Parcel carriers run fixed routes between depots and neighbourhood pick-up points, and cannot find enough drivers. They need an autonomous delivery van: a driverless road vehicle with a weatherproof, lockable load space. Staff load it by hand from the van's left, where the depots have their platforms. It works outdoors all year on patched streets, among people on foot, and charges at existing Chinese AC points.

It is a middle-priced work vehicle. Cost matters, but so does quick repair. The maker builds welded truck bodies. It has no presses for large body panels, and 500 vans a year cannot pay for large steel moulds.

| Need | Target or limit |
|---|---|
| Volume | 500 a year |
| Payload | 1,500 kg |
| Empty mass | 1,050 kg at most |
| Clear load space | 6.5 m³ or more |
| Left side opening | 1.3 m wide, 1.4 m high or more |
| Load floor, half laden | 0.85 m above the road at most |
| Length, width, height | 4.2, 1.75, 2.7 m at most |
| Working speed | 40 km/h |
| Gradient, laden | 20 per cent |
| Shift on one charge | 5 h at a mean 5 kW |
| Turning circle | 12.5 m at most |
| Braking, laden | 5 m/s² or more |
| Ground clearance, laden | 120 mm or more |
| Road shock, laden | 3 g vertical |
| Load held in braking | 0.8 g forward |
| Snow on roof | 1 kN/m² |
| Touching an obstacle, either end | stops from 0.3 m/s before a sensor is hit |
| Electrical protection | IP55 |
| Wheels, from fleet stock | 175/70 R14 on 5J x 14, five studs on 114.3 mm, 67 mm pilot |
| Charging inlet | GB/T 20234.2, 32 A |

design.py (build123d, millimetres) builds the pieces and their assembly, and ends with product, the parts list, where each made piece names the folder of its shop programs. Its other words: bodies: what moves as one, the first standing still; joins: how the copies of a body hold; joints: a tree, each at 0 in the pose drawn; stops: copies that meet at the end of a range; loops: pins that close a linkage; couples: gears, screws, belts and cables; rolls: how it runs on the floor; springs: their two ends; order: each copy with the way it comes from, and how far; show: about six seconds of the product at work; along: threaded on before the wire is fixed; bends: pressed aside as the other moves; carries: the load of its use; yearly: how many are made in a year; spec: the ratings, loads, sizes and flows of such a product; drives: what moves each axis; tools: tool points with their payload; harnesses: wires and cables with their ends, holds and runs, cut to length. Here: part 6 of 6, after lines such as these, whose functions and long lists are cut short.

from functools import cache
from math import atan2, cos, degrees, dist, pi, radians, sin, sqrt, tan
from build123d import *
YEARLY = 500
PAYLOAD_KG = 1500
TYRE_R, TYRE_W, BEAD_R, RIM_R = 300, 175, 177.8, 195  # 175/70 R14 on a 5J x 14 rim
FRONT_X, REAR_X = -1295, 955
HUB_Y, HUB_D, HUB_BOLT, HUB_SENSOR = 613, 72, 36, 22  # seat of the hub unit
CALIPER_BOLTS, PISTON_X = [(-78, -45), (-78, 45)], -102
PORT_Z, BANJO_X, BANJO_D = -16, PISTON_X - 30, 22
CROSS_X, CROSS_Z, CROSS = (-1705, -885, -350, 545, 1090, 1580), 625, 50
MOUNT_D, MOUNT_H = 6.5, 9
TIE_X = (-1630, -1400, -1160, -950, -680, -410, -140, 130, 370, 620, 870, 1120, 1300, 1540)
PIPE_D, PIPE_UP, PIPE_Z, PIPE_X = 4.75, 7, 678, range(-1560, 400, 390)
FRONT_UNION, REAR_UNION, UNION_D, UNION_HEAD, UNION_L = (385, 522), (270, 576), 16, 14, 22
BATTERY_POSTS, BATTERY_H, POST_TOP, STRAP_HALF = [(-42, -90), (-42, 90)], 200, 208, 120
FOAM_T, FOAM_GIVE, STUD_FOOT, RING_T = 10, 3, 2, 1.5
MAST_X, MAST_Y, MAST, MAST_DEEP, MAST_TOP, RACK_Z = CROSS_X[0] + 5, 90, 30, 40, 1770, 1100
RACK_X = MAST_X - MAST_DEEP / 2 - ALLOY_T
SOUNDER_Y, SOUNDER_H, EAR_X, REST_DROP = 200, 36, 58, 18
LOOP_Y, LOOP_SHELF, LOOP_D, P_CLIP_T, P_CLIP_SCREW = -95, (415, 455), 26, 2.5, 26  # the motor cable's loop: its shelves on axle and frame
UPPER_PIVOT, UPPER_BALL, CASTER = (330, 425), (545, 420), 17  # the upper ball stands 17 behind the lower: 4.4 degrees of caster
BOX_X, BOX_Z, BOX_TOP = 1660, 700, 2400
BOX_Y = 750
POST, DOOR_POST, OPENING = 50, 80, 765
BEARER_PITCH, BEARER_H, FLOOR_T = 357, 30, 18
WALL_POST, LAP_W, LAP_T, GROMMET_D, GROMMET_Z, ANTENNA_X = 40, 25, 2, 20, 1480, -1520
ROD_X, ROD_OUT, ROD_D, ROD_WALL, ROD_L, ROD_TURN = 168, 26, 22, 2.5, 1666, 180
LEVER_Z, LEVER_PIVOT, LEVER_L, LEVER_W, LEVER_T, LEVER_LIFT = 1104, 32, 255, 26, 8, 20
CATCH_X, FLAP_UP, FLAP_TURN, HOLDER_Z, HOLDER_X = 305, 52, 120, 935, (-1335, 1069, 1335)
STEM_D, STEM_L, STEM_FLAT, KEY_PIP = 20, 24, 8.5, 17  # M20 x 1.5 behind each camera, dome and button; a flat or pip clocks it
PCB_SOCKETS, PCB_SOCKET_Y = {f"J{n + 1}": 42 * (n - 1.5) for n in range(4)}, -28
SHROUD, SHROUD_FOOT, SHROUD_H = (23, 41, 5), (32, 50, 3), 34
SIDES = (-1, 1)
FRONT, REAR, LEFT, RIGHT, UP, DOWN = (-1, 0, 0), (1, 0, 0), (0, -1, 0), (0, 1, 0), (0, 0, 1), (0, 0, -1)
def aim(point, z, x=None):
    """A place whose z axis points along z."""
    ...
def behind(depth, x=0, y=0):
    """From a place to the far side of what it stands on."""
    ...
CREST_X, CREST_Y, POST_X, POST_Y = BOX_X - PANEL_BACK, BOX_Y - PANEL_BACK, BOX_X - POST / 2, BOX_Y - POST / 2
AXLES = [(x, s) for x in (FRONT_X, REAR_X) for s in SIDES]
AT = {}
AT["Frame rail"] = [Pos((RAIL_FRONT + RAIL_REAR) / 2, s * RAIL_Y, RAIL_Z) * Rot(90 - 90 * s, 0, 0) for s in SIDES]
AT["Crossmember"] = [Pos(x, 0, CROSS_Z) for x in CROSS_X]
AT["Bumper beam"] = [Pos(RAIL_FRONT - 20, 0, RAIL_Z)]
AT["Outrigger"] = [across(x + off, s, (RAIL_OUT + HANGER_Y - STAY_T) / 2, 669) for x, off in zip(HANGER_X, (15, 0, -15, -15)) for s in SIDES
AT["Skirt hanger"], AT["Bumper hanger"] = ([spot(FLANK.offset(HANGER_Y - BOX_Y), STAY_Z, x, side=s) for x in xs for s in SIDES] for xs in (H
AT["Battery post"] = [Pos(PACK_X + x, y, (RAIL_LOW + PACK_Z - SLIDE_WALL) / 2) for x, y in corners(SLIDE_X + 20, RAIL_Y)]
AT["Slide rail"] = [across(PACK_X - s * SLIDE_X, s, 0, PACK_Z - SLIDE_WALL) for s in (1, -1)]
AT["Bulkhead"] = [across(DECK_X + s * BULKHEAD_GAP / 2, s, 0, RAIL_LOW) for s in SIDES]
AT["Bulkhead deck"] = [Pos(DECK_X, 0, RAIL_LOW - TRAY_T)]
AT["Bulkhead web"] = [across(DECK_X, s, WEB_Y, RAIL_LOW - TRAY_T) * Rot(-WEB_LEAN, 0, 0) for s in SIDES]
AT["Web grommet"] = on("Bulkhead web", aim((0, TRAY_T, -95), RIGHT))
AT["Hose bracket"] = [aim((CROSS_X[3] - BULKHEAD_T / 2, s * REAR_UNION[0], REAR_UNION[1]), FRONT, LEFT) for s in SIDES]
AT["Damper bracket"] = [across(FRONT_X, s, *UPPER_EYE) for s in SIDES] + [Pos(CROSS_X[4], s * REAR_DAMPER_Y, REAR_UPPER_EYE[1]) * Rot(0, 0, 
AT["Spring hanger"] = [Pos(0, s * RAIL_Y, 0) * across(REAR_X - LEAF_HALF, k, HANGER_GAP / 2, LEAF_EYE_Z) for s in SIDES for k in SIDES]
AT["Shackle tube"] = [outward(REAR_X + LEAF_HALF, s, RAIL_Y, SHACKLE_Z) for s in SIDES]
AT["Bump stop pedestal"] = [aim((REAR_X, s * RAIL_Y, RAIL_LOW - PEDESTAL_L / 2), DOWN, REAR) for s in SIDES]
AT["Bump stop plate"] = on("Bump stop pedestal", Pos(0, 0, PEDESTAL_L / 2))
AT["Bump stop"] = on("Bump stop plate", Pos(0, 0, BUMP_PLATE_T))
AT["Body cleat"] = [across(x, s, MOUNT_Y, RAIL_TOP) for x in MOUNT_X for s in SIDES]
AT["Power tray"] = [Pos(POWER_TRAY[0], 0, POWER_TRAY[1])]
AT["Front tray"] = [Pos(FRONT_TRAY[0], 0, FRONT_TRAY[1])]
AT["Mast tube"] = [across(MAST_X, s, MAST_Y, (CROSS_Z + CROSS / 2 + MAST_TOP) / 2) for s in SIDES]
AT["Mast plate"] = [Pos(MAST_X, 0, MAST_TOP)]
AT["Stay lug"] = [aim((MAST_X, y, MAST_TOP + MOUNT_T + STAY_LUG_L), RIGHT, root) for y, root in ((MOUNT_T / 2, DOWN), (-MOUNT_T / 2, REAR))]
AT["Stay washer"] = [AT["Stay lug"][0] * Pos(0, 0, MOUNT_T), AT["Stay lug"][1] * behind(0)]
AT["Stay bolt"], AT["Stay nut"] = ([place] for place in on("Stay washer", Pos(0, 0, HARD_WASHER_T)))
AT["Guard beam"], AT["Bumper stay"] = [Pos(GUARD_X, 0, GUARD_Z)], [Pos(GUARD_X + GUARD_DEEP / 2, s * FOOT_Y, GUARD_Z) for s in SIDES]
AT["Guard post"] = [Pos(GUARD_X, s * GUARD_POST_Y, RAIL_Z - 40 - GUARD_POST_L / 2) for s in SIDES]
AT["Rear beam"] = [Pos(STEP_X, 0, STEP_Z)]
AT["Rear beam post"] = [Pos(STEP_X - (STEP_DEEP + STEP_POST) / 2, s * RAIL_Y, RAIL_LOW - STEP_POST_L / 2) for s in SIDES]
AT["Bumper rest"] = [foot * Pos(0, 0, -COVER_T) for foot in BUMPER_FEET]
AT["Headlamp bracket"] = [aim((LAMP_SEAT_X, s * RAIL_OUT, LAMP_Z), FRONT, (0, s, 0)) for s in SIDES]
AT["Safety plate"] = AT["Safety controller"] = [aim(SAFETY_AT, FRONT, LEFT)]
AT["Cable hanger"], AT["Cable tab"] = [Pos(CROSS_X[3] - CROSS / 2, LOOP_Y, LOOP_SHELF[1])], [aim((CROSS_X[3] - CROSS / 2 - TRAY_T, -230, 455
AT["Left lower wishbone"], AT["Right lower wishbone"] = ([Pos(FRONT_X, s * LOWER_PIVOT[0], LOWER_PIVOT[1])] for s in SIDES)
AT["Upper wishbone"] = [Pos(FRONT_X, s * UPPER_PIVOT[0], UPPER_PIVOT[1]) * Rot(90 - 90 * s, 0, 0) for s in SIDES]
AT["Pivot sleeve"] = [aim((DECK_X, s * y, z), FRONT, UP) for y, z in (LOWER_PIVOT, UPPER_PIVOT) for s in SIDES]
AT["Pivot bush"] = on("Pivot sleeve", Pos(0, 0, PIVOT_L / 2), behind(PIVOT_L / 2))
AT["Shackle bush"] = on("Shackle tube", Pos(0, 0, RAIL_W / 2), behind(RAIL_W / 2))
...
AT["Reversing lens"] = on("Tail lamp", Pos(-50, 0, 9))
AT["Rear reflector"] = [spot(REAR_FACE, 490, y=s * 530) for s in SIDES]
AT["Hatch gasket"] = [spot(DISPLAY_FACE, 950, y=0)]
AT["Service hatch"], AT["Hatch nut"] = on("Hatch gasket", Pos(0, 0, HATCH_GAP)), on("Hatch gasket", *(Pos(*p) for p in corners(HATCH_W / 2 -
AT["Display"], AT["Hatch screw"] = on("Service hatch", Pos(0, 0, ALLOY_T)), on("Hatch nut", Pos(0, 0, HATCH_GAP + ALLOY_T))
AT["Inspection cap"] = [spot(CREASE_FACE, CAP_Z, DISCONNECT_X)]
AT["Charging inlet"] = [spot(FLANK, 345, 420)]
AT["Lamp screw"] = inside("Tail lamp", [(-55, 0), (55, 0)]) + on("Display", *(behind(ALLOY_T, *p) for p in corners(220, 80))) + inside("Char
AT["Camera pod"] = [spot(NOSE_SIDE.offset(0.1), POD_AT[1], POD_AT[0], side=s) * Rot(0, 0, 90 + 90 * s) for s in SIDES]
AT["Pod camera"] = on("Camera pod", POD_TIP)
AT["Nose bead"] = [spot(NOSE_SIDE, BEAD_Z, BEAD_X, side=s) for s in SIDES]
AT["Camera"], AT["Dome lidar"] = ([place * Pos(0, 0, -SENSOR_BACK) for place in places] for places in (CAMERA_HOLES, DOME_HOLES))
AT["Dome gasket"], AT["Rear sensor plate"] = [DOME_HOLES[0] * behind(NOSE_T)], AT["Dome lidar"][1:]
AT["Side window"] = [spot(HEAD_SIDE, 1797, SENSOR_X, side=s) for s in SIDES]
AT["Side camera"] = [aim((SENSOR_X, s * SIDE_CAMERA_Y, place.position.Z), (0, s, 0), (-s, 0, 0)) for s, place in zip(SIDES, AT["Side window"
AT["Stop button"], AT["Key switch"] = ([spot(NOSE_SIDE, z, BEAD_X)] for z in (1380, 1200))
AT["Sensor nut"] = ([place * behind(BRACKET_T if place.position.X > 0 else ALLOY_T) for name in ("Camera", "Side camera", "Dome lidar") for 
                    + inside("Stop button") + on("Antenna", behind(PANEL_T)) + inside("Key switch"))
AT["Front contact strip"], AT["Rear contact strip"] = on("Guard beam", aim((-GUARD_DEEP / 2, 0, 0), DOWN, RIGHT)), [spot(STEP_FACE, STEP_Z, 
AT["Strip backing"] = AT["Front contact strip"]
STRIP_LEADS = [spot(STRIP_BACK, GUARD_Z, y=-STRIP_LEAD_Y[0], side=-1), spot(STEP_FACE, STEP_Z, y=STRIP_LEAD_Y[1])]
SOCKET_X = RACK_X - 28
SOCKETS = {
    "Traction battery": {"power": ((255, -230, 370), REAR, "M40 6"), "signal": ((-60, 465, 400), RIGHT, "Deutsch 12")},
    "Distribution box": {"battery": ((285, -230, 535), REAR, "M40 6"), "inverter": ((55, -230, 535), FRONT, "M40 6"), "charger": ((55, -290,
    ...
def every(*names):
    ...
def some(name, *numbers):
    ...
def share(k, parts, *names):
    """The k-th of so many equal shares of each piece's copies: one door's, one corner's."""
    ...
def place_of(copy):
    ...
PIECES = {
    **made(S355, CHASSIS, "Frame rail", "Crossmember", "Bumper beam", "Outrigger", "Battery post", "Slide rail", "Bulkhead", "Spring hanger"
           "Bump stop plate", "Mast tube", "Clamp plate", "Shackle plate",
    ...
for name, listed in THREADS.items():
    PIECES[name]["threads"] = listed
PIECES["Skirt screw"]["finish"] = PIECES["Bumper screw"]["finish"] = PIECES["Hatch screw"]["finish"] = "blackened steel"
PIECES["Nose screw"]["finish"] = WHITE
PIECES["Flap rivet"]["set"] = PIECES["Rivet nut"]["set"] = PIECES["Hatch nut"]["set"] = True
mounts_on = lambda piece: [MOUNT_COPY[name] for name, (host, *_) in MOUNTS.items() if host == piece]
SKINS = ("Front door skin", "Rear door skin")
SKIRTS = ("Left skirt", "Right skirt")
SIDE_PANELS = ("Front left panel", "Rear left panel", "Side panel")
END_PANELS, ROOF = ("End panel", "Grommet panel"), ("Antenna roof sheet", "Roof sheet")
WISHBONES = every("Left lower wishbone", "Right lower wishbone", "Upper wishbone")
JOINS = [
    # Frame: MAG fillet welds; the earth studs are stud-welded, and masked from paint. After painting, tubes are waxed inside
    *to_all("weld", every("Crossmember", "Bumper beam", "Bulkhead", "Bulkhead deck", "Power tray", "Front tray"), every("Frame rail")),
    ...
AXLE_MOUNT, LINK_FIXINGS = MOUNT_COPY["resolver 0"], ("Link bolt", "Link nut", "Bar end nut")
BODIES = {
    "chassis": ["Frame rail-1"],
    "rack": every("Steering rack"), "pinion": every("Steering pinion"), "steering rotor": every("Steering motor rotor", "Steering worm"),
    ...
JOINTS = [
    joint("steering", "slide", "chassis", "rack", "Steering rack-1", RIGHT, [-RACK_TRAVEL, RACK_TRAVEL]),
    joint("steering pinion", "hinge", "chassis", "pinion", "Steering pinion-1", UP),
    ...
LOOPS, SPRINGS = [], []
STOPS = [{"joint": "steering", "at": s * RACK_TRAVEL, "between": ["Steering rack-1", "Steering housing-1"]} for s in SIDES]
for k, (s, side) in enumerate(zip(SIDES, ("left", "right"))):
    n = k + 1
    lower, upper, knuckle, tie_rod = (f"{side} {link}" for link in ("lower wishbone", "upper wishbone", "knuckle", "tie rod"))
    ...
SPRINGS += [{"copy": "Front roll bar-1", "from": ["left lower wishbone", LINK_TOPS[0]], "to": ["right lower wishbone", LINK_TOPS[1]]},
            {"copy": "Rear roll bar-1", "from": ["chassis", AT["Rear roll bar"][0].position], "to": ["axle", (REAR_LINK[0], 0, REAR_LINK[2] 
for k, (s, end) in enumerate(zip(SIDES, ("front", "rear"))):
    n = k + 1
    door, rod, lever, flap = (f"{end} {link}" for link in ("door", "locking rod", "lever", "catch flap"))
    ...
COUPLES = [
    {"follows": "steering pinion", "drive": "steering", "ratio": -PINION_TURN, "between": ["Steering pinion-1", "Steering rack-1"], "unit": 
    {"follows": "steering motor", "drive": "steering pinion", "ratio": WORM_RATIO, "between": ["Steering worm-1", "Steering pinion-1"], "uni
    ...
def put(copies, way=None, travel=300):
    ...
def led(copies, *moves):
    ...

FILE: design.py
def fit(copies, travel=60, sign=1):
    """Copies that go in along their own z axes: a step for each direction."""
    ways = {}
    for copy in copies:
        ways.setdefault(tuple(round(sign * v, 5) + 0 for v in Plane(place_of(copy)).z_dir), []).append(copy)
    return [step for way, alike in ways.items() for step in put(alike, way, travel)]


def fit_all(*names, travel=60):
    return [step for name in names for step in fit(every(name), travel)]


def from_sides(copies, travel=300, sign=1):
    return [step for s in SIDES for step in put([c for c in copies if s * place_of(c).position.Y > 0], (0, sign * s, 0), travel)]


def group(name, *steps):
    return [{"group": name, "steps": [step for several in steps for step in several]}]


def frame_steps():
    return (put(["Frame rail-1"]) + put(every("Crossmember"), RIGHT) + put(["Frame rail-2"], RIGHT) + put(every("Bumper beam"), FRONT)
            + from_sides(every("Outrigger")) + from_sides(every("Skirt hanger", "Bumper hanger"))
            + put(every("Damper bracket", "Spring hanger", "Shackle tube", "Bump stop pedestal", "Battery post", "Hose bracket", "Rear sensor plate"), DOWN, 450)
            + put(every("Bump stop plate", "Guard post", "Rear beam post", "Cable hanger", "Cable tab"), DOWN) + from_sides(every("Headlamp bracket"))
            + put(every("Bulkhead deck", "Power tray", "Front tray"), DOWN, 500) + put(every("Bulkhead web", "Slide rail"), DOWN) + put(every("Bulkhead"), DOWN, 500)
            + group("guard", put(every("Guard beam")), put(every("Bumper stay"), REAR)) + put(["@guard"], DOWN)
            + put(every("Safety plate"), FRONT) + put(every("Rear beam"), REAR)
            + put(every("Body cleat", "Mast tube", "Battery shoe", "Nose rest", "Bumper rest"), UP) + put(every("Mast plate"), UP) + put(["Stay lug-1"], UP)
            + fit(some("Earth stud", 1, 2, 3)) + fit_all("Bar seat", "Pipe clip", "Web grommet", travel=25)
            + [step for host in ("Frame rail", "Bulkhead deck", "Crossmember", "Bumper beam", "Headlamp bracket", "Power tray", "Cable hanger", "Cable tab", "Rear beam post")
               for step in fit(mounts_on(host), 25)]
            + fit_all("Bump stop", "Shackle bush", "Shackle sleeve", "Brake union", "Union nut", travel=90))


def corner_steps(k):
    n, side, out = k + 1, ("left", "right")[k], (0, SIDES[k], 0)
    own = lambda name, parts=2, skip=0: share(k + skip, parts, name)
    steps = []
    for skip, level in ((0, "Lower"), (2, "Upper")):
        steps += group(f"{side} {level} arm", put([WISHBONES[k + skip]]), fit(own("Pivot bush", 4, skip), 90), fit(own("Pivot sleeve", 4, skip), 350),
                       fit(own("Ball joint", 4, skip) + own("Ball stud", 4, skip), 120, -1), fit(own("Ball joint bolt", 4, skip)))
    steps += group(f"{side} hub", put(every(f"{side.title()} knuckle")), fit(own("Hub bearing") + own("Front hub")), fit(own("Hub bolt"), 130), brake_steps(k))
    steps += group(f"{side} corner", put([f"@{side} hub"]), put([f"@{side} Lower arm"], DOWN), led(own("Ball stud nut", 4), (0, 0, 26), (0, -200 * SIDES[k], 0)),
                   put([f"@{side} Upper arm"], UP), led(own("Ball stud nut", 4, 2), (0, 0, -26), (0, -200 * SIDES[k], 0)),
                   fit(own("Front damper") + own("Front damper rod") + own("Coil spring") + own("Spring aid"), 400),
                   fit(some("Lower damper bolt", n), 90), fit(some("Lower damper nut", n)))
    return steps + put([f"@{side} corner"], out, 600) + led(some("Upper damper bolt", n), (-72, 0, 0), (0, 300 * SIDES[k], 0)) \
        + led(some("Upper damper nut", n), (25, 0, 0), (0, 300 * SIDES[k], 0))


def roll_bar_steps(k):
    """A bar comes in with its bushes, the rear one with its links too. The front links slide in between their cheeks from outside."""
    end = ("Front", "Rear")[k]
    own = lambda name: share(k, 2, name)
    bar = put(every(f"{end} roll bar")) + [{"put": own("Bar bush"), "along": f"{end} roll bar-1"}]
    links = from_sides(every(f"{end} drop link"), 40, 1 - 2 * k) + fit(own("Bar end nut"), 26)
    steps = group("Rear bar", bar, links) + put(["@Rear bar"], UP) if k else group("Front bar", bar) + led(["@Front bar"], (-250, 0, 0), (0, 0, -300)) + links
    return steps + fit(own("Link bolt"), 70) + led(own("Link nut"), (-24 * SIDES[k], 0, 0), (0, 0, 45), (0, 25, 0), (-500, 0, 0))


def bar_clamp_steps(k):
    return fit(share(k, 2, "Bar clamp")) + fit(share(k, 2, "Bar bolt"))


def brake_steps(k):
    return fit(share(k, 4, "Brake disc"), 100) + put(every("Front caliper", "Rear caliper")[k:k + 1], FRONT, 120) + fit(share(k, 4, "Caliper bolt"), 40)

def steering_steps():
    gear = every("Steering housing", "Steering rack", "Steering pinion", "Steering worm", "Tie rod", "Tie rod stud", "Rack bellows")
    return (group("steering gear", put(gear), fit(every("Steering motor stator", "Steering motor rotor"), 350), fit(every("Steering motor screw"), 25))
            + led(["@steering gear"], (0, 0, -37), (120, 0, 0), (0, 0, -400)) + fit(every("Steering bolt"), 40) + fit_all("Tie rod nut"))


def axle_steps():
    unit = every("Axle housing", "Half shaft", "Axle bearing outer ring", "Axle bearing inner ring", "Axle seal", "Differential", "Layshaft", "Input pinion")
    return (group("rear axle", put(unit), fit(every("Traction motor stator", "Traction motor rotor"), 100), fit(every("Motor bolt"), 150), brake_steps(2), brake_steps(3),
                  put(every("Axle cable bracket"), LEFT, 100), fit_all("Bracket bolt"), fit([AXLE_MOUNT], 25),
                  put(every("Leaf spring"), UP), put(every("Clamp plate"), UP), put(every("U bolt"), DOWN), fit(every("U bolt nut")), roll_bar_steps(1))
            + put(["@rear axle"], DOWN, 500) + fit_all("Shackle plate") + fit_all("Leaf bolt", "Leaf nut", travel=110)
            + bar_clamp_steps(1) + led(every("Rear damper", "Rear damper rod"), (80, 0, 0), (0, 0, -500))
            + fit(share(1, 2, "Lower damper bolt", "Upper damper bolt"), 80) + fit(share(1, 2, "Lower damper nut", "Upper damper nut"), 30))


def electric_steps():
    return (fit_all("Charger", "Distribution box", "Inverter", "Brake actuator", "Service battery", "Parking brake controller", "Safety controller", travel=300)
            + fit(every("Unit screw")[12:])
            + group("strap", put(every("Battery strap")), put(every("Battery pad"), DOWN)) + put(["@strap"], UP)
            + fit_all("Tray bolt", "Strap bolt", "Strap nut", "Rivet nut", "Radar", "Radar screw", "Horn", "Sounder", "Sounder screw")
            + put(every("Traction battery"), RIGHT, 1300) + fit_all("Undertray", "Battery bolt")
            + group("board", put(every("Body controller")), fit_all("Controller socket"))
            + group("rack", put(every("Rack plate")), fit(every("Standoff"), sign=-1), fit(mounts_on("Rack plate")),
                    fit_all("Computer", "Telematics unit", "Fuse box"), fit(every("Unit screw")[:12]), put(["@board"], FRONT),
                    fit_all("Board screw", "Socket gasket", "Controller gasket", "Controller cover", "Controller screw"))
            + put(["@rack"], FRONT) + fit_all("Rack screw")
            + group("head", put(every("Sensor plate")), fit(["Dome lidar-1", *some("Camera", 1, 2), *every("Side camera")]), fit(some("Sensor nut", 1, 2, 4, 5, 6), 25))
            + group("sensor arm", put(every("Lidar bracket")), put(["@head"], FRONT), fit_all("Lidar", "Lidar screw"))
            + fit(["Camera-3", "Dome lidar-2"]) + fit(some("Sensor nut", 3, 7))
            + put(["@sensor arm"], FRONT) + fit_all("Mast bolt") + fit(every("Mast nut"), 20)
            + put(["Cable clamp-1"], UP) + led(["Cable clamp-2"], (0, 0, 40), (100, 0, 0), (0, 0, 300)) + fit_all("Clamp screw")
            + put(["Clamp nut-1"], UP) + led(["Clamp nut-2"], (0, 0, 40), (100, 0, 0), (0, 0, 300))
            + led(["Terminal nut-1"], (0, 0, 40), (-300, 0, 0)) + put(["Terminal nut-2"], UP) + led(some("Terminal nut", 5, 6), (0, 0, 120), (-300, 0, 0)))


def wheel_steps(k):
    n = k + 1
    return (group(f"wheel {n}", put(some("Wheel", n)), fit(some("Tyre valve", n), 40, -1), fit(some("Tyre", n), 200)) + put([f"@wheel {n}"], (0, AXLES[k][1], 0))
            + fit(share(k, 4, "Wheel nut")) + fit(some("Hub cap", n)))


def door_steps(k):
    own = lambda *names: share(k, 2, *names)
    each = lambda *names: [step for name in names for step in fit(own(name))]
    hinge_side, end = (SIDES[k], 0, 0), ("front", "rear")[k]
    seals = ["Upright seal-3", "Sill seal-1", "Header seal-1"] if k else some("Upright seal", 1, 2) + every("Cross seal")
    ends = lambda name, travel: put(own(name)[:1], DOWN, travel) + put(own(name)[1:], UP, travel)
    return (group(f"{end} rod", put(own("Locking rod")), put(own("Lever lug"), DOWN, 450), ends("Rod collar", 300), ends("Cam", 50), put(own("Hand lever"), hinge_side),
                  each("Lever pin"), put(own("Lever clip"), hinge_side, 30), put(own("Lever grip"), hinge_side, 120))
            + group(f"{end} door", put(own("Lock stile")), put(own("Door rail"), hinge_side), put(own("Hinge stile"), hinge_side), fit(every(SKINS[k])),
                    put(every("Meeting strip"), FRONT) if k else [], each("Hinge strap"),
                    *(fit([copy], sign=-1) for copy in seals), put(own("Hinge bush"), DOWN, 60),
                    each("Switch magnet", "Rod saddle"), put([f"@{end} rod"], LEFT), led(own("Catch plate"), (0, 0, -85), (0, -100, 0)),
                    each("Door stud", "Door reflector", "Door rivet", "Rod liner", "End guide", "Middle guide", "Door bolt", "Door nut", "Catch flap", "Flap rivet")))


def box_steps():
    return (door_steps(0) + door_steps(1)
            + group("box", put(["Side rail-1"]), put(every("Floor bearer"), RIGHT), put(["Side rail-2"], RIGHT), put(every("Mount plate"), DOWN), fit_all("Weld nut"),
                    fit(["Earth stud-4"]),
                    put(every("Corner post", "Door post", "Lashing eye"), UP), put(some("End rail", 1, 2), DOWN), put(every("Wall post", "Mast post", "Lap strip"), UP),
                    # The panels stand on the sills, and the top rails are set down on them.
                    *(fit([copy]) for copy in every(*SIDE_PANELS, *END_PANELS)), put(["Side rail-3", "Door header-1"], UP),
                    put(some("End rail", 3, 4) + every("Roof bow"), UP), *(fit([copy]) for copy in every(*ROOF, "Drip hood")),
                    put(every("Nose bracket") + ["Stay lug-2"], FRONT), fit_all("Hinge bracket"),
                    *(led([copy], (0, 0, 60), (-place_of(copy).position.X, 0, 1), (0, -1600, 0)) for copy in every("Floor board", "Floor screw")),
                    fit_all("Door holder", "Holder rivet", "Reflector", "Door switch", "Grommet", "Antenna"),
                    led(["Sensor nut-9"], (0, 0, -100), (-ANTENNA_X, 0, 0), (0, -1000, 0)),
                    put(["@rear door"], LEFT), put(["@front door"], LEFT), fit(every("Hinge pin"), 70), put(every("Hinge clip"), REAR, 25),
                    *(led(share(k, 2, "Keeper"), (-20 * s, 0, 0), (0, -100, 0)) for k, s in enumerate(SIDES)))
            + put(every("Rail strip", "Body pad"), UP) + put(["@box"], UP, 1300) + fit(every("Body washer"), 40) + fit(every("Body bolt"), 600)
            + fit_all("Stay washer", "Stay bolt", "Stay nut") + fit(some("Terminal nut", 3, 4), 25))


def cover_steps():
    steps = from_sides(every("Wheel liner")) + fit(every("Liner screw"), 20) + [step for k in range(4) for step in wheel_steps(k)]
    for k, name in enumerate(SKIRTS):
        inlet = fit_all("Charging inlet", "Inspection cap") + fit(share(2, 3, "Lamp screw")) if k else []
        steps += group(name.lower(), put(every(name)), put(share(k, 2, "Skirt rib", "Skirt pad"), (0, -SIDES[k], 0)), fit(share(k, 2, "Ultrasonic sensor")), inlet)
        steps += put([f"@{name.lower()}"], (0, SIDES[k], 0)) + group(f"pod {k + 1}", put(some("Camera pod", k + 1)), fit(some("Pod camera", k + 1), sign=-1))
    return (steps + fit_all("Skirt washer", "Skirt screw", travel=30)
            + group("front bumper", put(every("Front bumper")), put(every("Strip backing", "Bumper tab"), REAR), put(every("Front contact strip"), FRONT))
            + group("rear bumper", put(every("Rear bumper")), fit(every("Tail lamp", "Reversing lens"), 200), fit_all("Rear contact strip", "Rear reflector"),
                    fit(share(0, 3, "Lamp screw")))
            + put(["@front bumper"], FRONT, 400) + put(["@rear bumper"], REAR, 400) + fit_all("Bumper washer", "Tab screw", "Bumper screw", travel=110)
            + put(every("Left headlamp", "Right headlamp", "Headlamp bezel", "Headlamp lens"), FRONT) + fit_all("Headlamp screw")
            + group("nose", put(every("Nose")), put(["@pod 1"], LEFT), put(["@pod 2"], RIGHT), fit_all("Nose bead", "Side window", "Stop button", "Key switch", "Hatch nut", "Hatch gasket"),
                    fit(some("Sensor nut", 8, 10), 30), put(every("Lidar gasket", "Dome gasket", "Nose closure"), REAR, 400))
            + put(["@nose"], FRONT, 500) + fit_all("Nose washer", "Nose screw")
            + group("hatch", put(every("Service hatch")), fit_all("Display"), fit(share(1, 3, "Lamp screw"))) + put(["@hatch"], FRONT) + fit_all("Hatch screw"))


ORDER = (frame_steps() + fit_all("Camber bush") + corner_steps(0) + corner_steps(1) + from_sides(every("Pivot shim"), 150) + fit_all("Pivot bolt", travel=380) + fit_all("Pivot nut")
         + roll_bar_steps(0) + bar_clamp_steps(0) + steering_steps() + axle_steps() + electric_steps() + box_steps() + cover_steps())


# ------------------------------------------------------------------ wiring
# 307 V, 100 A peak: traction battery -> distribution box -> inverter -> motor (phases and resolver); the charger hangs on the box's 32 A fuse.
# Every 307 V core has its own braided screen, bonded all round in the metal shells of both its plugs.
# A screened twisted pair leads the battery's interlock loop through every 307 V plug: pulling one opens the battery's contactors.
# 12 V, 80 A: converter in the charger and service battery -> fuse box, whose main relay the key switch closes -> steering motor (50 A fuse), brake unit (40 A),
# parking brake controller (10 A), computer (15 A for 10), the computer's sensors (10 A for 7.3), body controller (10 A for 8.4).
# Ahead of the relay: key switch (3 A), and the standby supply of battery and charger (5 A). With the key off, a plug in the inlet wakes the charger,
# whose WAKE line has the battery close its contactors; the drive contactors stay open and all else stays dead.
# The converter's cable has a 100 A fuse in the box, the service battery one on its post.
# Earth: inlet -> charger and frame; a core in each 307 V cable joins the cases, and a strap the box. The 12 V negative meets the frame at one stud.
# The computer feeds and reads lidars, cameras, radar, display and telematics. The brake unit feeds the calipers and reads the four wheel speed sensors.
# It also reads the rear axle's two load sensors, which share a supply core with the speed sensors; above 1,500 kg the computer doesn't set off.
# The steering motor's driver feeds the absolute sensor on the pinion with 5 V and reads both its channels.
# The body controller switches the lamps, the horn and the sounders: the front one below 20 km/h, the rear one with the reversing lamps.
# It reads door switches and ultrasonic sensors; these take their addresses from their order on each side's LIN. Each branch has a self-resetting fuse.
# Chassis CAN: computer -> brake unit -> steering. Body CAN: parking brake controller -> body controller, safety controller and computer -> charger -> battery -> inverter.
# Stop: the safety controller tests the button's two contacts with pulses of their own, and measures each strip's end resistor, so a break or a short also trips it.
# It then drops both poles of the drive contactors' coils, RUN_BRAKE and RUN_PARK, without any bus, and stays tripped, even through a loss of supply.
# It is reset with the key or by the remote operator, once the contactors' mirror contacts have closed. A strip that stays pressed can be muted for 10 s
# to creep away from what it touches; the button never can. The parking brake controller applies the rear calipers from its own store
# when it loses RUN_PARK, its supply or the brake unit's BRAKE_OK line.
def plug(unit, socket):
    at, out, kind = SOCKETS[unit][socket]
    return {"on": f"{unit}-1", "by": kind, "at": at, "out": out, "keyed": "coded housing"}


def tail(copy, kind, depth=STEM_L, x=0):
    """The end of a cable behind a sensor, lamp or caliper."""
    back = Plane(place_of(copy) * behind(depth, x))
    return {"on": copy, "by": kind, "at": back.origin, "out": back.z_dir}


def mouth(copy, kind, place):
    """A socket that opens along the z axis of a place."""
    return {"on": copy, "by": kind, "at": place.position, "out": Plane(place).z_dir}


def sounder(copy):
    return mouth(copy, "Superseal 2", place_of(copy) * Pos(0, 0, SOUNDER_H + 12))


def eyelet(copy, out, at=(0, 0, STUD_FOOT)):
    seat = Plane(place_of(copy) * Pos(*at))
    return {"on": copy, "by": "ring M8", "at": seat.origin, "out": out, "row": seat.z_dir}


def header(ref):
    n = list(PCB_SOCKETS).index(ref)
    return {"on": f"Controller socket-{n + 1}", "by": "Deutsch 12", "at": (AT["Controller socket"][n] * Pos(0, 0, SHROUD_H)).position, "out": FRONT, "row": UP,
            "keyed": f"key {'ABCD'[n]}"}


def union(n, pipe_side=False):
    return mouth(f"Brake union-{n}", "fitting", place_of(f"Brake union-{n}") * (Pos(0, 0, UNION_HEAD) if pipe_side else behind(UNION_L)))


def tie(copy, at, along):
    return {"tie": copy, "at": at, "along": along}

def clip(mount, d):
    """A tie that holds a bundle of diameter d on a push-in mount."""
    place = Plane(MOUNTS[mount][2])
    return tie(MOUNT_COPY[mount], place.offset(MOUNT_H + d / 2 + 0.3).origin, place.x_dir)


def tape(copy, at, along):
    return {"by": "tape", "on": copy, "at": at, "along": along}


def harness(name, ends, holds, runs, wires=(), cables=(), cover=None, after="@sensor arm"):
    return {"name": name, "after": after, "ends": ends, "holds": holds, "wires": list(wires), "cables": list(cables),
            "runs": [{"via": run, "cover": cover} if cover else run for run in runs]}


def cores(a, b, size, amps, nets, first=1):
    """Wires from pins first, first + 1 ... of one end to pins 1, 2 ... of the other; nets gives their colours."""
    return [[net, f"{a}.{first + k}", f"{b}.{k + 1}", f"{size} {colour}", amps * (net != "PE")] for k, (net, colour) in enumerate(nets.items())]


def cable(kind, a, b):
    return {**kind, "from": a, "to": b}


def lead(name, kind, a, b, *way, **holds):
    return harness(name, {"a": a, "b": b}, holds, [["a", *way, "b"]], cables=[cable(kind, "a", "b")])


def feed(name, size, amps, nets, a, b, *way, **holds):
    return harness(name, {"a": a, "b": b}, holds, [["a", *way, "b"]], cores("a", "b", size, amps, nets), cover="sleeve")


def high_voltage(name, mm2, amps, nets, a, b, *way, **holds):
    """Screened single cores, an earth core and the interlock's pair in one sleeve."""
    single = {"kind": f"1x{mm2} screened silicone flex cable 600 V", "d": {16: 10, 4: 6.2}[mm2]}
    earth = len(nets) + 1
    cables = [single | {"cores": [[net, str(pin), str(pin), "orange", amps]]} for pin, net in enumerate(nets, 1)]
    cables += [PILOT | {"cores": [[f"PILOT{k}", str(earth + k), str(earth + k), colour, 0.05] for k, colour in ((1, "violet"), (2, "grey"))]}]
    return harness(name, {"a": a, "b": b}, holds, [["a", *way, "b"]], [["PE", f"a.{earth}", f"b.{earth}", f"{mm2} mm2 silicone 600 V green-yellow"]],
                   [cable(kind, "a", "b") for kind in cables], "orange sleeve")


def brake_pipe(port, n, *way):
    """A flared steel pipe from the brake unit to a union, snapped into the clips that are named along its way."""
    clips = {name: {"by": copy, "at": (place * Pos(0, 0, PIPE_UP)).position, "along": Plane(place).x_dir}
             for copy, (name, (*_, place)) in zip(every("Pipe clip"), PIPE_CLIPS.items()) if name in way}
    return harness(f"{port.capitalize()} brake pipe", {"a": plug("Brake actuator", port), "b": union(n, True)}, clips, [["a", *way, "b"]],
                   cables=[cable(PIPE, "a", "b")], after="Brake actuator-1")


def along_rail(n):
    return [step for k in range(len(PIPE_X)) for step in (PIPE_X.step + 0.5, f"rail {n} {k}")][1:]


COAX, ETHERNET = {"kind": "coax", "d": 2.8, "amps": 0.3}, {"kind": "screened Ethernet and supply cable", "d": 5.5, "amps": 1.5}
RESOLVER, SPEED = {"kind": "8x0.25 screened robot cable", "d": 6, "amps": 0.1}, {"kind": "2x0.35 robot cable", "d": 4.4, "amps": 0.02}
HOSE, PIPE = {"kind": "braided PTFE brake hose 6x3", "d": 6}, {"kind": "steel brake tube 4.75x3.3", "d": PIPE_D}
PILOT = {"kind": "2x0.5 screened twisted robot cable 600 V", "d": 5.5}
SPEED_LOAD = {"kind": "3x0.25 robot cable", "d": 4.4, "amps": 0.04}  # supply, wheel speed and axle load
ANGLE = {"kind": "4x0.25 screened robot cable", "d": 5.2,  # pins and colours of an A-coded M12 sensor lead
         "cores": [[net, str(pin), str(pin), colour, 0.05] for pin, (net, colour) in enumerate({"V_ANGLE": "brown", "ANGLE2": "white", "GND": "blue", "ANGLE1": "black"}.items(), 1)]}
HIGH, LOW = ("HV+", "HV-"), {"+12V": "red", "GND": "black"}
CAN, CHASSIS_CAN = {"CANH": "yellow", "CANL": "green"}, {"CAN2H": "white", "CAN2L": "blue"}
DRIVE_LOGIC = {"V_DRIVE": "red", "GND": "black"} | CAN
THIN, LAMP_WIRE = "0.5 mm2", "0.75 mm2"
X = SOCKET_X


def side_harness(name, k, d, ends, holds, runs, wires, cables=()):
    """The harness along one frame rail, with that side's ultrasonic sensors and tail lamp."""
    s, hand = SIDES[k], "LR"[k]
    ends |= {"board": header(("J4", "J2")[k]), "lamp": tail(f"Tail lamp-{k + 1}", "Superseal 5"),
             **{f"echo{i}": tail(copy, "Deutsch 6") for i, copy in enumerate(share(k, 2, "Ultrasonic sensor"))}}
    holds |= {f"t{i}": clip(f"rail {k + 1} {i}", d) for i in range(len(TIE_X))}
    runs += [[f"t{i}", b - a + 1, f"t{i + 1}"] for i, (a, b) in enumerate(zip(TIE_X, TIE_X[1:]))]
    runs += [["t0", 335, (-1600, s * 480, 635), (-1615, s * 600, 610), "echo0"], ["t3", 335, (-925, s * 480, 625), (-960, s * 600, 605), "echo1"],
             ["t9", 335, (650, s * 480, 635), (635, s * 600, 610), "echo2"], ["t12", 400, (1380, s * 480, 615), (1410, s * 620, 510), "echo3"],
             ["t13", 290, (1590, s * 480, 640), (1545, s * 570, 645), "lamp"]]
    for i in range(4):  # in on pins 1 to 3 of each sensor, and on from pins 4 to 6
        nets = {f"V_ECHO_{hand}": "red", "GND": "black", f"LIN_{hand}{i or ''}": "violet"}
        wires += cores(f"echo{i - 1}" if i else "board", f"echo{i}", LAMP_WIRE, 0.2, nets, 4 if i else 1)
    wires += cores("board", "lamp", LAMP_WIRE, 0.75, {f"V_TAIL_{hand}": "red", "TAIL": "brown", "BRAKE": "white", f"TURN_{hand}": "blue", "REVERSE": "grey"}, 4)
    return harness(name, ends, holds, runs, wires, cables, "tape")


HANDS = list(zip((1, 2), SIDES, ("left", "right")))
HARNESSES = [
    high_voltage("Battery cable", 16, 50, HIGH, plug("Traction battery", "power"), plug("Distribution box", "battery"),
                 215, (470, -230, 385), "tab", 175, tab=clip("battery", 22)),
    high_voltage("Inverter cable", 16, 50, HIGH, plug("Distribution box", "inverter"), plug("Inverter", "power"),
                 310, (-108, -160, 522), (-40, -88, 507), "tray", 200, (140, -70, 520), tray=clip("inverter", 22)),
    # Motor and resolver cables cross from the frame to the axle in loops, held at both ends.
    high_voltage("Motor cable", 16, 55, "UVW", plug("Inverter", "motor"), plug("Traction motor stator", "power"),
                 370, (500, 100, 510), "frame", 485, (560, -200, 465), (660, -270, 450), (757, -200, 435), "axle", 88,
                 **{side: {"by": copy, "at": (place_of(copy) * Pos(0, 0, LOOP_D / 2 + P_CLIP_T)).position, "along": RIGHT, "after": copy}
                    for side, copy in zip(("axle", "frame"), every("Cable clamp"))}),
    lead("Resolver cable", RESOLVER, plug("Inverter", "resolver"), plug("Traction motor stator", "resolver"),
         530, (530, 170, 510), "frame", 315, (605, -170, 460), (660, -215, 447), (713, -170, 433), "axle", 140, frame=clip("resolver 1", 6), axle=clip("resolver 0", 6)),
    high_voltage("Charger cable", 4, 22, HIGH, plug("Distribution box", "charger"), plug("Charger", "power"), 95, "tray", 205, (-175, -255, 505), tray=clip("charger", 14.5)),
    harness("Inlet cable", {"charger": plug("Charger", "inlet"), "inlet": tail("Charging inlet-1", "M40 8", 40), "frame": eyelet("Earth stud-2", REAR),
                            "earth": {"by": "splice", "at": (20, 345, 497), "along": REAR}},
            {"tray": clip("inlet 0", 15.5), "edge": clip("inlet 1", 15.5)},
            [["charger", 205, (60, 300, 505), "tray", 142, "edge", 455, (400, 380, 380), (420, 510, 340), "inlet"], ["frame", 135, "earth"], ["earth", 215, "tray"]],
            cores("inlet", "charger", "6 mm2 silicone 600 V", 32, {"L": "brown", "N": "blue"})
            + [["PE", end, "earth.1", "6 mm2 silicone 600 V green-yellow"] for end in ("inlet.3", "charger.3", "frame.1")]
            + [[net, f"inlet.{pin}", f"charger.{pin}", f"{LAMP_WIRE} {colour}", 0.1]
               for pin, (net, colour) in enumerate({"CP": "white", "CC": "grey", "TEMP": "violet", "LOCK+": "red", "LOCK-": "black"}.items(), 4)], cover="orange sleeve"),
    harness("Box earth strap", {"frame": eyelet("Earth stud-3", LEFT), "box": eyelet("Earth stud-4", RIGHT)}, {}, [["frame", 270, "box"]],
            [["PE", "frame.1", "box.1", "6 mm2 green-yellow"]], after="@box"),
    feed("Converter cable", "16 mm2 silicone", 80, LOW, plug("Fuse box", "charger"), plug("Charger", "output"),
         200, (-1748, 270, 710), "c0", 225, "c1", 281, "c2", 400, "c3", 540, **{f"c{k}": clip(f"converter {k}", 16) for k in range(4)}),
    feed("Steering supply", "10 mm2 silicone", 35, LOW, plug("Fuse box", "steering"), plug("Steering motor stator", "power"),
         230, (-1748, 190, 710), "c0", 225, "c1", 281, "c2", 225, (-1095, 175, 585), **{f"c{k}": clip(f"steering {k}", 14) for k in range(3)}),
    lead("Steering sensor cable", ANGLE, plug("Steering housing", "sensor"), plug("Steering motor stator", "sensor"), 240),
    feed("Brake supply", "10 mm2 silicone", 25, LOW, plug("Fuse box", "brake"), plug("Brake actuator", "power"), 400, (-1790, 100, 770), (-1835, -30, 760)),
    feed("Parking brake supply", "1.5 mm2", 6, LOW, plug("Fuse box", "parking"), plug("Parking brake controller", "power"),
         265, (X, 85, 930), "mast", 205, (-1760, 0, 690), "cross", 255, mast=tie("Mast tube-2", (RACK_X - 1, MAST_Y, 760), UP), cross=clip("parking", 6.5)),
    harness("Computer supply", {"a": plug("Fuse box", "computer"), "b": plug("Computer", "power")}, {}, [["a", 230, (X, 262, 1190), "b"]],
            cores("a", "b", "2 mm2", 10, LOW) + [["V_SENSORS", "a.3", "b.3", "2 mm2 pink", 7.3], ["GND", "a.4", "b.4", "2 mm2 black", 7.3]], cover="sleeve"),
    harness("Service battery leads",
            {"box": plug("Fuse box", "battery"), "frame": eyelet("Earth stud-1", FRONT),
             **{pole: eyelet("Service battery-1", FRONT, (*post, POST_TOP)) for pole, post in zip(("minus", "plus"), BATTERY_POSTS)}},
            {"fork": {"at": (-1880, 250, 810), "along": DOWN}},
            [["box", 325, (-1810, 420, 930), "fork"], ["fork", 155, (-1898, 280, 725), "plus"], ["fork", 225, (-1898, 120, 725), "minus"],
             ["fork", 495, (-1885, 130, 760), (-1880, 40, 680), (-1895, 0, 530), "frame"]],
            [["+12V", "box.1", "plus.1", "16 mm2 silicone red", 80], ["GND", "box.2", "minus.1", "16 mm2 silicone black", 80],
             ["GND", "minus.1", "frame.1", "16 mm2 silicone black"]]),
    lead("Lidar cable", ETHERNET, plug("Computer", "lidar"), {"on": "Lidar-1", "by": "M12 8", "at": (AT["Lidar"][0] * Pos(72, 45, 40)).position, "out": REAR},
         215, "mast", 265, (-1755, 100, 1760), mast=tie("Mast tube-2", (RACK_X - 1, 84, 1620), UP)),
    lead("Dome lidar cable", ETHERNET, plug("Computer", "dome"), tail("Dome lidar-1", "M12 8"), 160, "mast", 290, (-1770, -30, 1700), mast=tie("Mast tube-1", (RACK_X - 1, -84, 1560), UP)),
    *(lead(f"{side.title()} front camera cable", COAX, plug("Computer", f"{side} front"), tail(f"Camera-{n}", "SMA"), 105, "mast", 455, (-1740, s * 125, 1700), (-1820, s * 125, 1810),
           mast=tie(f"Mast tube-{n}", (RACK_X + 1, s * 97, 1495), UP)) for n, s, side in HANDS),
    *(lead(f"{side.title()} side camera cable", COAX, plug("Computer", f"{side} side"), tail(f"Side camera-{n}", "SMA"), 200, "mast", 350, (-1750, s * 110, 1740), (-1850, s * 95, 1790),
           mast=tie(f"Mast tube-{n}", (CROSS_X[0], s * 107, 1585), UP)) for n, s, side in HANDS),
    *(lead(f"{side.title()} pod cable", COAX, plug("Computer", f"{side} pod"), tail(f"Pod camera-{n}", "SMA"), 130, "plate", 590, (-1760, s * 480, 1220), (-1795, s * 640, 1045),
           plate=clip(f"pod {n}", 3)) for n, s, side in HANDS),
    harness("Antenna cable", {"unit": plug("Telematics unit", "antenna") | {"fitted_in_place": True}, "roof": tail("Antenna-1", "lead")},
            {"case": tape("Computer-1", (RACK_X - 74.5, 21, 1270), UP),
             **{f"w{i}": tape("Grommet panel-1", (3.5 - CREST_X, -END_CRESTS[0], z), UP) for i, z in enumerate((1620, 1930, 2240))}},
            [["unit", 320, (-1810, 20, 1120), "case", 580, (-1785, -90, 1450), (-1700, -END_CRESTS[0], GROMMET_Z), (-1630, -END_CRESTS[0], GROMMET_Z), (-1615, -END_CRESTS[0], 1540),
              "w0", 311, "w1", 311, "w2", 210, (-1600, -END_CRESTS[0], 2310), "roof"]], cables=[cable(COAX | {"d": 4.4}, "unit", "roof")], after="@box"),
    lead("Telematics cable", ETHERNET, plug("Computer", "telematics"), plug("Telematics unit", "data"), 115),

    lead("Display cable", ETHERNET, plug("Computer", "display"), tail("Display-1", "M12 8"), 460, (-1830, 130, 1030), (-1840, 110, 900)),
    lead("Radar cable", ETHERNET, plug("Computer", "radar"), plug("Radar", "data"), 275, "plate", 360, (-1830, 20, 800), (-1930, 0, 780), plate=clip("radar", 6)),
    harness("Rack harness",
            {"board": header("J1"), "box": plug("Fuse box", "controller"), "computer": plug("Computer", "body bus"), "stop": tail("Stop button-1", "Superseal 4"),
             "safety": plug("Safety controller", "rack"), "key": tail("Key switch-1", "Deutsch 3"), **{f"switch{n}": tail(f"Door switch-{n}", "lead", POST + 4) for n in (1, 2)}},
            {"near": clip("stop near", 9), "supply": clip("supply", 9), "far": clip("stop far", 8), "edge": clip("safety", 8.5), "plate": clip("doors", 5),
             **{f"w{i}": tape("Grommet panel-1", (4 - CREST_X, -550, z), UP) for i, z in enumerate((1620, 1930, 2240))},
             **{f"h{i}": tape("Door header-1", (x, POST - BOX_Y + 3, 2360), REAR) for i, x in enumerate(range(-1500, -100, 340))}},
            [["near", 241, "edge", 400, (-1735, -480, 1020), (-1731, -555, 900), "safety"],
             ["board", 265, (-1820, -140, 990), (-1770, -115, 1060), "near", 145, "supply", 245, "far", 500, (-1760, 520, 1230), "stop"], ["far", 435, (-1760, 520, 1100), "key"],
             ["supply", 155, (X, 165, 1095), "box"], ["board", 240, (-1830, -142, 990), "computer"],
             ["board", 325, (-1830, -190, 980), (-1760, -290, 1060), "plate", 680, (-1730, -500, 1420), (-1690, -550, GROMMET_Z), (-1630, -550, GROMMET_Z), (-1620, -550, 1540), "w0", 311, "w1", 311, "w2",
              300, (-1612, -555, 2310), (-1580, -640, 2340), "h0"],
             *([f"h{i}", 341, f"h{i + 1}"] for i in range(4)), ["h4", 135, (-75, -660, 2375), "switch1"], ["h4", 240, (20, -655, 2370), "switch2"]],
            cores("board", "box", "1.5 mm2", 8.4, {"VBAT": "red", "GND": "black"}) + cores("board", "computer", THIN, 0.1, CAN, 3)
            + cores("board", "safety", LAMP_WIRE, 1, {"V_STOP": "red", "GND": "black"}, 5) + cores("box", "key", LAMP_WIRE, 0.2, {"KEY_IN": "red", "KEY_ON": "pink"}, 3)
            + [[net, f"board.{11 + k}", f"safety.{3 + k}", f"{THIN} {colour}", 0.1] for k, (net, colour) in enumerate(CAN.items())]
            + cores("safety", "stop", LAMP_WIRE, 0.01, {"TEST1": "yellow", "STOP1": "brown", "TEST2": "blue", "STOP2": "violet"}, 5)
            + [["RESET", "key.3", "safety.9", f"{LAMP_WIRE} white", 0.01]]
            + cores("board", "switch1", "0.35 mm2", 0.01, {"DOOR1": "white", "GND": "black"}, 7) + cores("board", "switch2", "0.35 mm2", 0.01, {"DOOR2": "grey", "GND": "black"}, 9),
            cover="sleeve", after="@box"),
    harness("Front harness",
            {"board": header("J3"), "left": tail("Left headlamp-1", "Superseal 3", 12), "right": tail("Right headlamp-1", "Superseal 3", 12),
             "strip": mouth("Front contact strip-1", "Superseal 2", aim(STRIP_LEADS[0].position, FRONT) * behind(STEM_L)),
             "safety": plug("Safety controller", "front"), "horn": sounder("Horn-1"), "sounder": sounder("Sounder-1"),
             "computer": plug("Computer", "chassis bus"), "brake": plug("Brake actuator", "signal"), "parking": plug("Parking brake controller", "signal"),
             "steering": plug("Steering motor stator", "signal")},
            {"plate": clip("front", 10), **{f"b{k}": clip(f"beam {k}", 6.5) for k in range(4)}, **{f"c{k}": clip(f"bus {k}", d) for k, d in enumerate((6.5, 4, 4))},
             **{f"lamp{n}": clip(f"lamp {n}", 6) for n in (1, 2)}},
            [["board", 195, (-1820, -220, 890), "plate", 270, (-1850, -220, 730), "b1", 302, "b2", 282, "b3", 130, "lamp2", 165, (-1790, 570, 655), "right"],
             ["computer", 400, (-1765, -82, 900), (-1760, -160, 860), "plate"],
             ["plate", 350, (-1850, -320, 730), "b0", 130, "lamp1", 165, (-1790, -570, 655), "left"], ["lamp1", 385, (-1775, -580, 630), (-1760, -660, 490), "strip"],
             ["b1", 380, (-1925, -100, 700), (-1962, -95, 660), (-1958, -130, 530), (-1930, -185, 495), "sounder"],
             ["b2", 385, (-1925, 210, 700), (-1962, 245, 660), (-1958, 255, 530), (-1930, 215, 495), "horn"],
             ["plate", 450, (-1755, -215, 835), (-1790, -270, 810), (-1850, -450, 760), "safety"],
             ["plate", 320, (-1755, -185, 835), (-1785, -140, 800), (-1775, -110, 700), "brake"], ["c0", 260, "parking"],
             ["plate", 170, (-1745, -185, 700), "c0", 345, (-1610, -60, 670), "c1", 281, "c2", 490, (-990, 100, 510), (-938, 170, 400), "steering"]],
            cores("board", "left", LAMP_WIRE, 1.7, {"V_HEAD_L": "red", "HEAD_L": "white", "TURN_L": "blue"})
            + cores("board", "right", LAMP_WIRE, 1.7, {"V_HEAD_R": "red", "HEAD_R": "white", "TURN_R": "blue"}, 4)
            + cores("board", "horn", LAMP_WIRE, 1.5, {"V_HORN": "red", "HORN": "brown"}, 7) + cores("board", "sounder", LAMP_WIRE, 0.2, {"V_HORN": "red", "SOUNDER": "grey"}, 9)
            + cores("safety", "strip", LAMP_WIRE, 0.01, {"EDGE_F1": "yellow", "EDGE_F2": "grey"}) + cores("board", "parking", THIN, 0.1, CAN, 11)
            + cores("computer", "brake", THIN, 0.1, CHASSIS_CAN) + cores("brake", "steering", THIN, 0.1, CHASSIS_CAN, 3)
            + [["RUN_BRAKE", "safety.3", "brake.5", f"{THIN} brown", 0.1], ["RUN_PARK", "safety.4", "parking.3", f"{THIN} pink", 0.1],
               ["BRAKE_OK", "brake.6", "parking.4", f"{THIN} violet", 0.1]], cover="tape"),
    side_harness("Left harness", 0, 13,
                 {"safety": plug("Safety controller", "rear"), "contactors": plug("Distribution box", "contactors"), "sounder": sounder("Sounder-2"),
                  "strip": mouth("Rear contact strip-1", "Superseal 2", STRIP_LEADS[1] * behind(STEM_L)), "lidar": tail("Dome lidar-2", "M12 8"), "camera": tail("Camera-3", "SMA"),
                  "lidar port": plug("Computer", "rear lidar"), "camera port": plug("Computer", "rear camera")},
                 {"plate": clip("left", 14), "upper": clip("rear sensors", 9), "rear": clip("tail", 9.5)},
                 [["lidar port", 200, (X, -270, 1245), "upper", 355, (-1770, -310, 980), "plate"], ["camera port", 170, (X, -250, 1205), "upper"],
                  ["board", 195, (-1820, -275, 890), "plate", 380, (-1760, -400, 720), (-1770, -455, 670), (-1710, -445, 638), "t0"],
                  ["t13", 200, (1590, -460, 615), (1570, -465, 565), "rear", 475, (1480, -90, 540), "lidar"], ["rear", 330, (1520, -180, 530), "camera"],
                  ["rear", 235, (1565, -290, 545), (1585, -265, 500), "sounder"], ["t13", 380, (1585, -490, 610), (1560, -570, 430), "strip"],
                  ["plate", 190, (-1735, -330, 752), "safety"], ["t7", 450, (300, -455, 600), (370, -400, 565), (365, -310, 545), "contactors"]],
                 cores("board", "sounder", LAMP_WIRE, 0.2, {"V_BACK": "red", "REVERSE": "grey"}, 9) + cores("safety", "strip", LAMP_WIRE, 0.01, {"EDGE_R1": "yellow", "EDGE_R2": "grey"})
                 + cores("safety", "contactors", LAMP_WIRE, 0.5, {"COIL+": "pink", "COIL-": "brown", "MIRROR1": "white", "MIRROR2": "blue"}, 3),
                 [cable(ETHERNET, "lidar port", "lidar"), cable(COAX, "camera port", "camera")]),
    side_harness("Right harness", 1, 10.5,
                 {"charger": plug("Charger", "signal"), "battery": plug("Traction battery", "signal"), "inverter": plug("Inverter", "signal"), "standby": plug("Fuse box", "standby")},
                 {"plate": clip("right near", 10.5), "far": clip("right far", 10.5)},
                 [["board", 245, (-1820, -175, 885), (-1770, -130, 825), "plate", 380, "far", 395, (-1760, 430, 750), (-1770, 455, 670), (-1710, 445, 638), "t0"],
                  ["t4", 560, (-725, 445, 620), (-700, 440, 570), (-500, 300, 525), "charger"], ["t5", 510, (-250, 480, 590), (-80, 545, 450), "battery"],
                  ["t7", 450, (300, 455, 600), (370, 400, 565), (365, 310, 545), "inverter"], ["far", 265, (-1742, 400, 830), (-1748, 405, 900), "standby"]],
                 [wire for a, b, first in (("board", "charger", 9), ("charger", "battery", 5), ("battery", "inverter", 5)) for wire in cores(a, b, LAMP_WIRE, 0.3, DRIVE_LOGIC, first)]
                 + [[net, a, b, f"{LAMP_WIRE} {colour}", amps] for net, a, b, colour, amps in (
                     ("V_STANDBY", "standby.1", "battery.9", "pink", 1), ("GND", "standby.2", "battery.10", "black", 1),
                     ("V_STANDBY", "battery.11", "charger.9", "pink", 0.3), ("WAKE", "charger.10", "battery.12", "white", 0.01))]),
    brake_pipe("front left", 1, 350, (-1690, -215, 520), (-1620, -FRONT_UNION[0], FRONT_UNION[1])),
    brake_pipe("front right", 2, 285, (-1690, -85, 520), (-1700, 20, 593), "front", 435, (-1700, 300, 593), (-1640, *FRONT_UNION)),
    brake_pipe("rear left", 3, 400, (-1660, -215, 555), (-1660, -330, 610), (-1630, -368, PIPE_Z), *along_rail(1), 305, (440, -368, PIPE_Z), (440, -REAR_UNION[0], REAR_UNION[1])),
    brake_pipe("rear right", 4, 330, (-1668, -85, 555), (-1673, -40, CROSS_Z), "rear", 400, (-1670, 330, CROSS_Z), (-1630, 368, PIPE_Z), *along_rail(2),
               305, (440, 368, PIPE_Z), (440, *REAR_UNION)),
    # The front hoses keep their slack at full droop on full lock.
    *(lead(f"Front {side} brake hose", HOSE, union(n), tail(f"Front caliper-{n}", "fitting", 30, PISTON_X), 435, (-1440, s * 415, 500), (-1450, s * 450, 400), (-1420, s * 480, 305))
      for n, s, side in HANDS),
    *(lead(f"Rear {side} brake hose", HOSE, union(n + 2), mouth(f"Rear caliper-{n}", "fitting", aim((REAR_X + BANJO_X, s * (HUB_Y + PORT_Z), TYRE_R + BANJO_D / 2), UP)),
           595, (700, s * 330, 540), (820, s * 470, 430), (840, s * 560, 385)) for n, s, side in HANDS),
    harness("Front wheel harness", {"unit": plug("Brake actuator", "front wheels"), **{side: tail(f"Hub bearing-{n}", "Superseal 2", HUB_SENSOR) for n, _, side in HANDS}},
            {**{f"deck{n}": clip(f"front wheels {n}", 7) for n in (1, 2)},
             **{f"web{n}": {"by": copy, "at": place_of(copy).position, "along": Plane(place_of(copy)).z_dir} for n, copy in enumerate(every("Web grommet"), 1)},
             **{f"arm{n}": tie(f"Upper wishbone-{n}", (FRONT_X - 100, s * 445, UPPER_PIVOT[1] + 13.5), RIGHT) for n, s, _ in HANDS}},
            [{"via": ["unit", 312, (-1570, -123, 497), (-1515, -120, 510), (-1498, -120, 550), "deck1"], "cover": "sleeve"}, ["deck1", 280, (-1420, 0, 560), "deck2"],
             *([f"deck{n}", 225, (-1375, s * 200, 515), f"web{n}", 210, f"arm{n}", 270, (-1395, s * 495, 400), (-1345, s * 520, 325), side] for n, s, side in HANDS)],
            cables=[cable(SPEED, "unit", side) for *_, side in HANDS]),
    harness("Rear wheel harness",
            {"unit": plug("Brake actuator", "rear wheels"), "parking": plug("Parking brake controller", "motors"),
             **{side: plug("Axle housing", side) for *_, side in HANDS}, **{f"motor{n}": tail(f"Rear caliper-{n}", "Deutsch 2", 75, -130) for n in (1, 2)}},
            {**{f"c{k}": clip(f"brakes {k}", 11) for k in (1, 2, 3)}, **{f"r{k}": clip(f"rear wheels {k}", 11) for k in range(5)},
             **{f"{name}{n}": clip(f"{name} {n}", 8) for name in ("across", "drop") for n in (1, 2)}},
            [["unit", 265, "c1", 281, "c2", 355, "c3", 270, "r0", 281, "r1", 251, "r2", 251, "r3", 251, "r4", 260, "drop1"], ["parking", 390, "c3"],
             ["r4", 365, (470, -290, 655), "across1", 261, "across2", 315, (470, 280, 640), (480, 335, 590), "drop2"],
             *([f"drop{n}", 555, (720, s * 380, 540), (880, s * 470, 410), side] for n, s, side in HANDS),
             *([f"drop{n}", 500, (700, s * 395, 535), (800, s * 465, 400), f"motor{n}"] for n, s, _ in HANDS)],
            cores("parking", "motor1", "1.5 mm2", 8, {"PARK_L+": "red", "PARK_L-": "black"}) + cores("parking", "motor2", "1.5 mm2", 8, {"PARK_R+": "red", "PARK_R-": "black"}, 3),
            [cable(SPEED_LOAD, "unit", side) for *_, side in HANDS], "tape"),
]

DOORS = lambda link, value: {f"{end} {link}": value for end in ("front", "rear")}
WHEEL_SPEED = round(degrees(40 / 3.6 * 1000 / TYRE_R))  # 40 km/h

product = {
    "name": "Autonomous delivery van",
    "yearly": YEARLY,
    "pieces": PIECES,
    "bodies": BODIES,
    "joins": JOINS,
    "joints": JOINTS,
    "loops": LOOPS,
    "stops": STOPS,
    "couples": COUPLES,
    "springs": SPRINGS,
    "bends": [list(pair) for pair in zip(every("Bump stop"), every("Clamp plate"))],
    "rolls": {"along": FRONT, "driven_by": "rear left wheel", "wheels": [[f"{end} {side} wheel", tyre] for (end, side), tyre
                                         in zip([(end, side) for end in ("front", "rear") for side in ("left", "right")], every("Tyre"))]},
    # The differential gets the motor's torque through 12.4 to 1 at 93%; the rack gets its motor's through 20 to 1 at 80%.
    "drives": [
        {"joint": "differential", "by": every("Traction motor stator", "Traction motor rotor"), "rated": 690, "peak": 1670, "speed": WHEEL_SPEED, "brake": True},
        {"joint": "steering", "by": every("Steering motor stator", "Steering motor rotor"), "rated": 4000, "peak": 8000, "speed": 65},
    ],
    "tools": [{"on": "Floor board-3", "at": (0, -10, BOX_Z + BEARER_H + FLOOR_T), "payload_kg": PAYLOAD_KG}],
    "carries": [{"on": every("Floor board"), "newtons": round(9.81 * PAYLOAD_KG)}],
    "harnesses": HARNESSES,
    "order": ORDER,
    "show": [
        {"move": {"differential": 72, "steering": 55, "front left suspension": 5, "front right suspension": 1.5, "rear suspension": 2}, "seconds": 0.9},
        {"move": {"differential": 216, "steering": -55, "front left suspension": 1.5, "front right suspension": 5, "rear suspension": 0}, "seconds": 1.7},
        {"move": {"differential": 288, "steering": 0, "front left suspension": 0, "front right suspension": 0}, "seconds": 0.9},
        {"move": DOORS("catch flap", FLAP_TURN), "seconds": 0.3},
        {"move": DOORS("lever", LEVER_LIFT), "seconds": 0.3},
        {"move": {"front locking rod": ROD_TURN}, "seconds": 0.4},
        {"move": {"front door": 150}, "seconds": 0.8},
        {"move": {"rear locking rod": ROD_TURN}, "seconds": 0.4},
        {"move": {"rear door": 150}, "seconds": 0.8},
    ],
    "spec": {"grams": 1050000, "size": [3840, None, 2410], "volts": 307, "watts": 5000, "run_hours": 5, "ip": 55, "use": "vehicle, outdoor"},
}
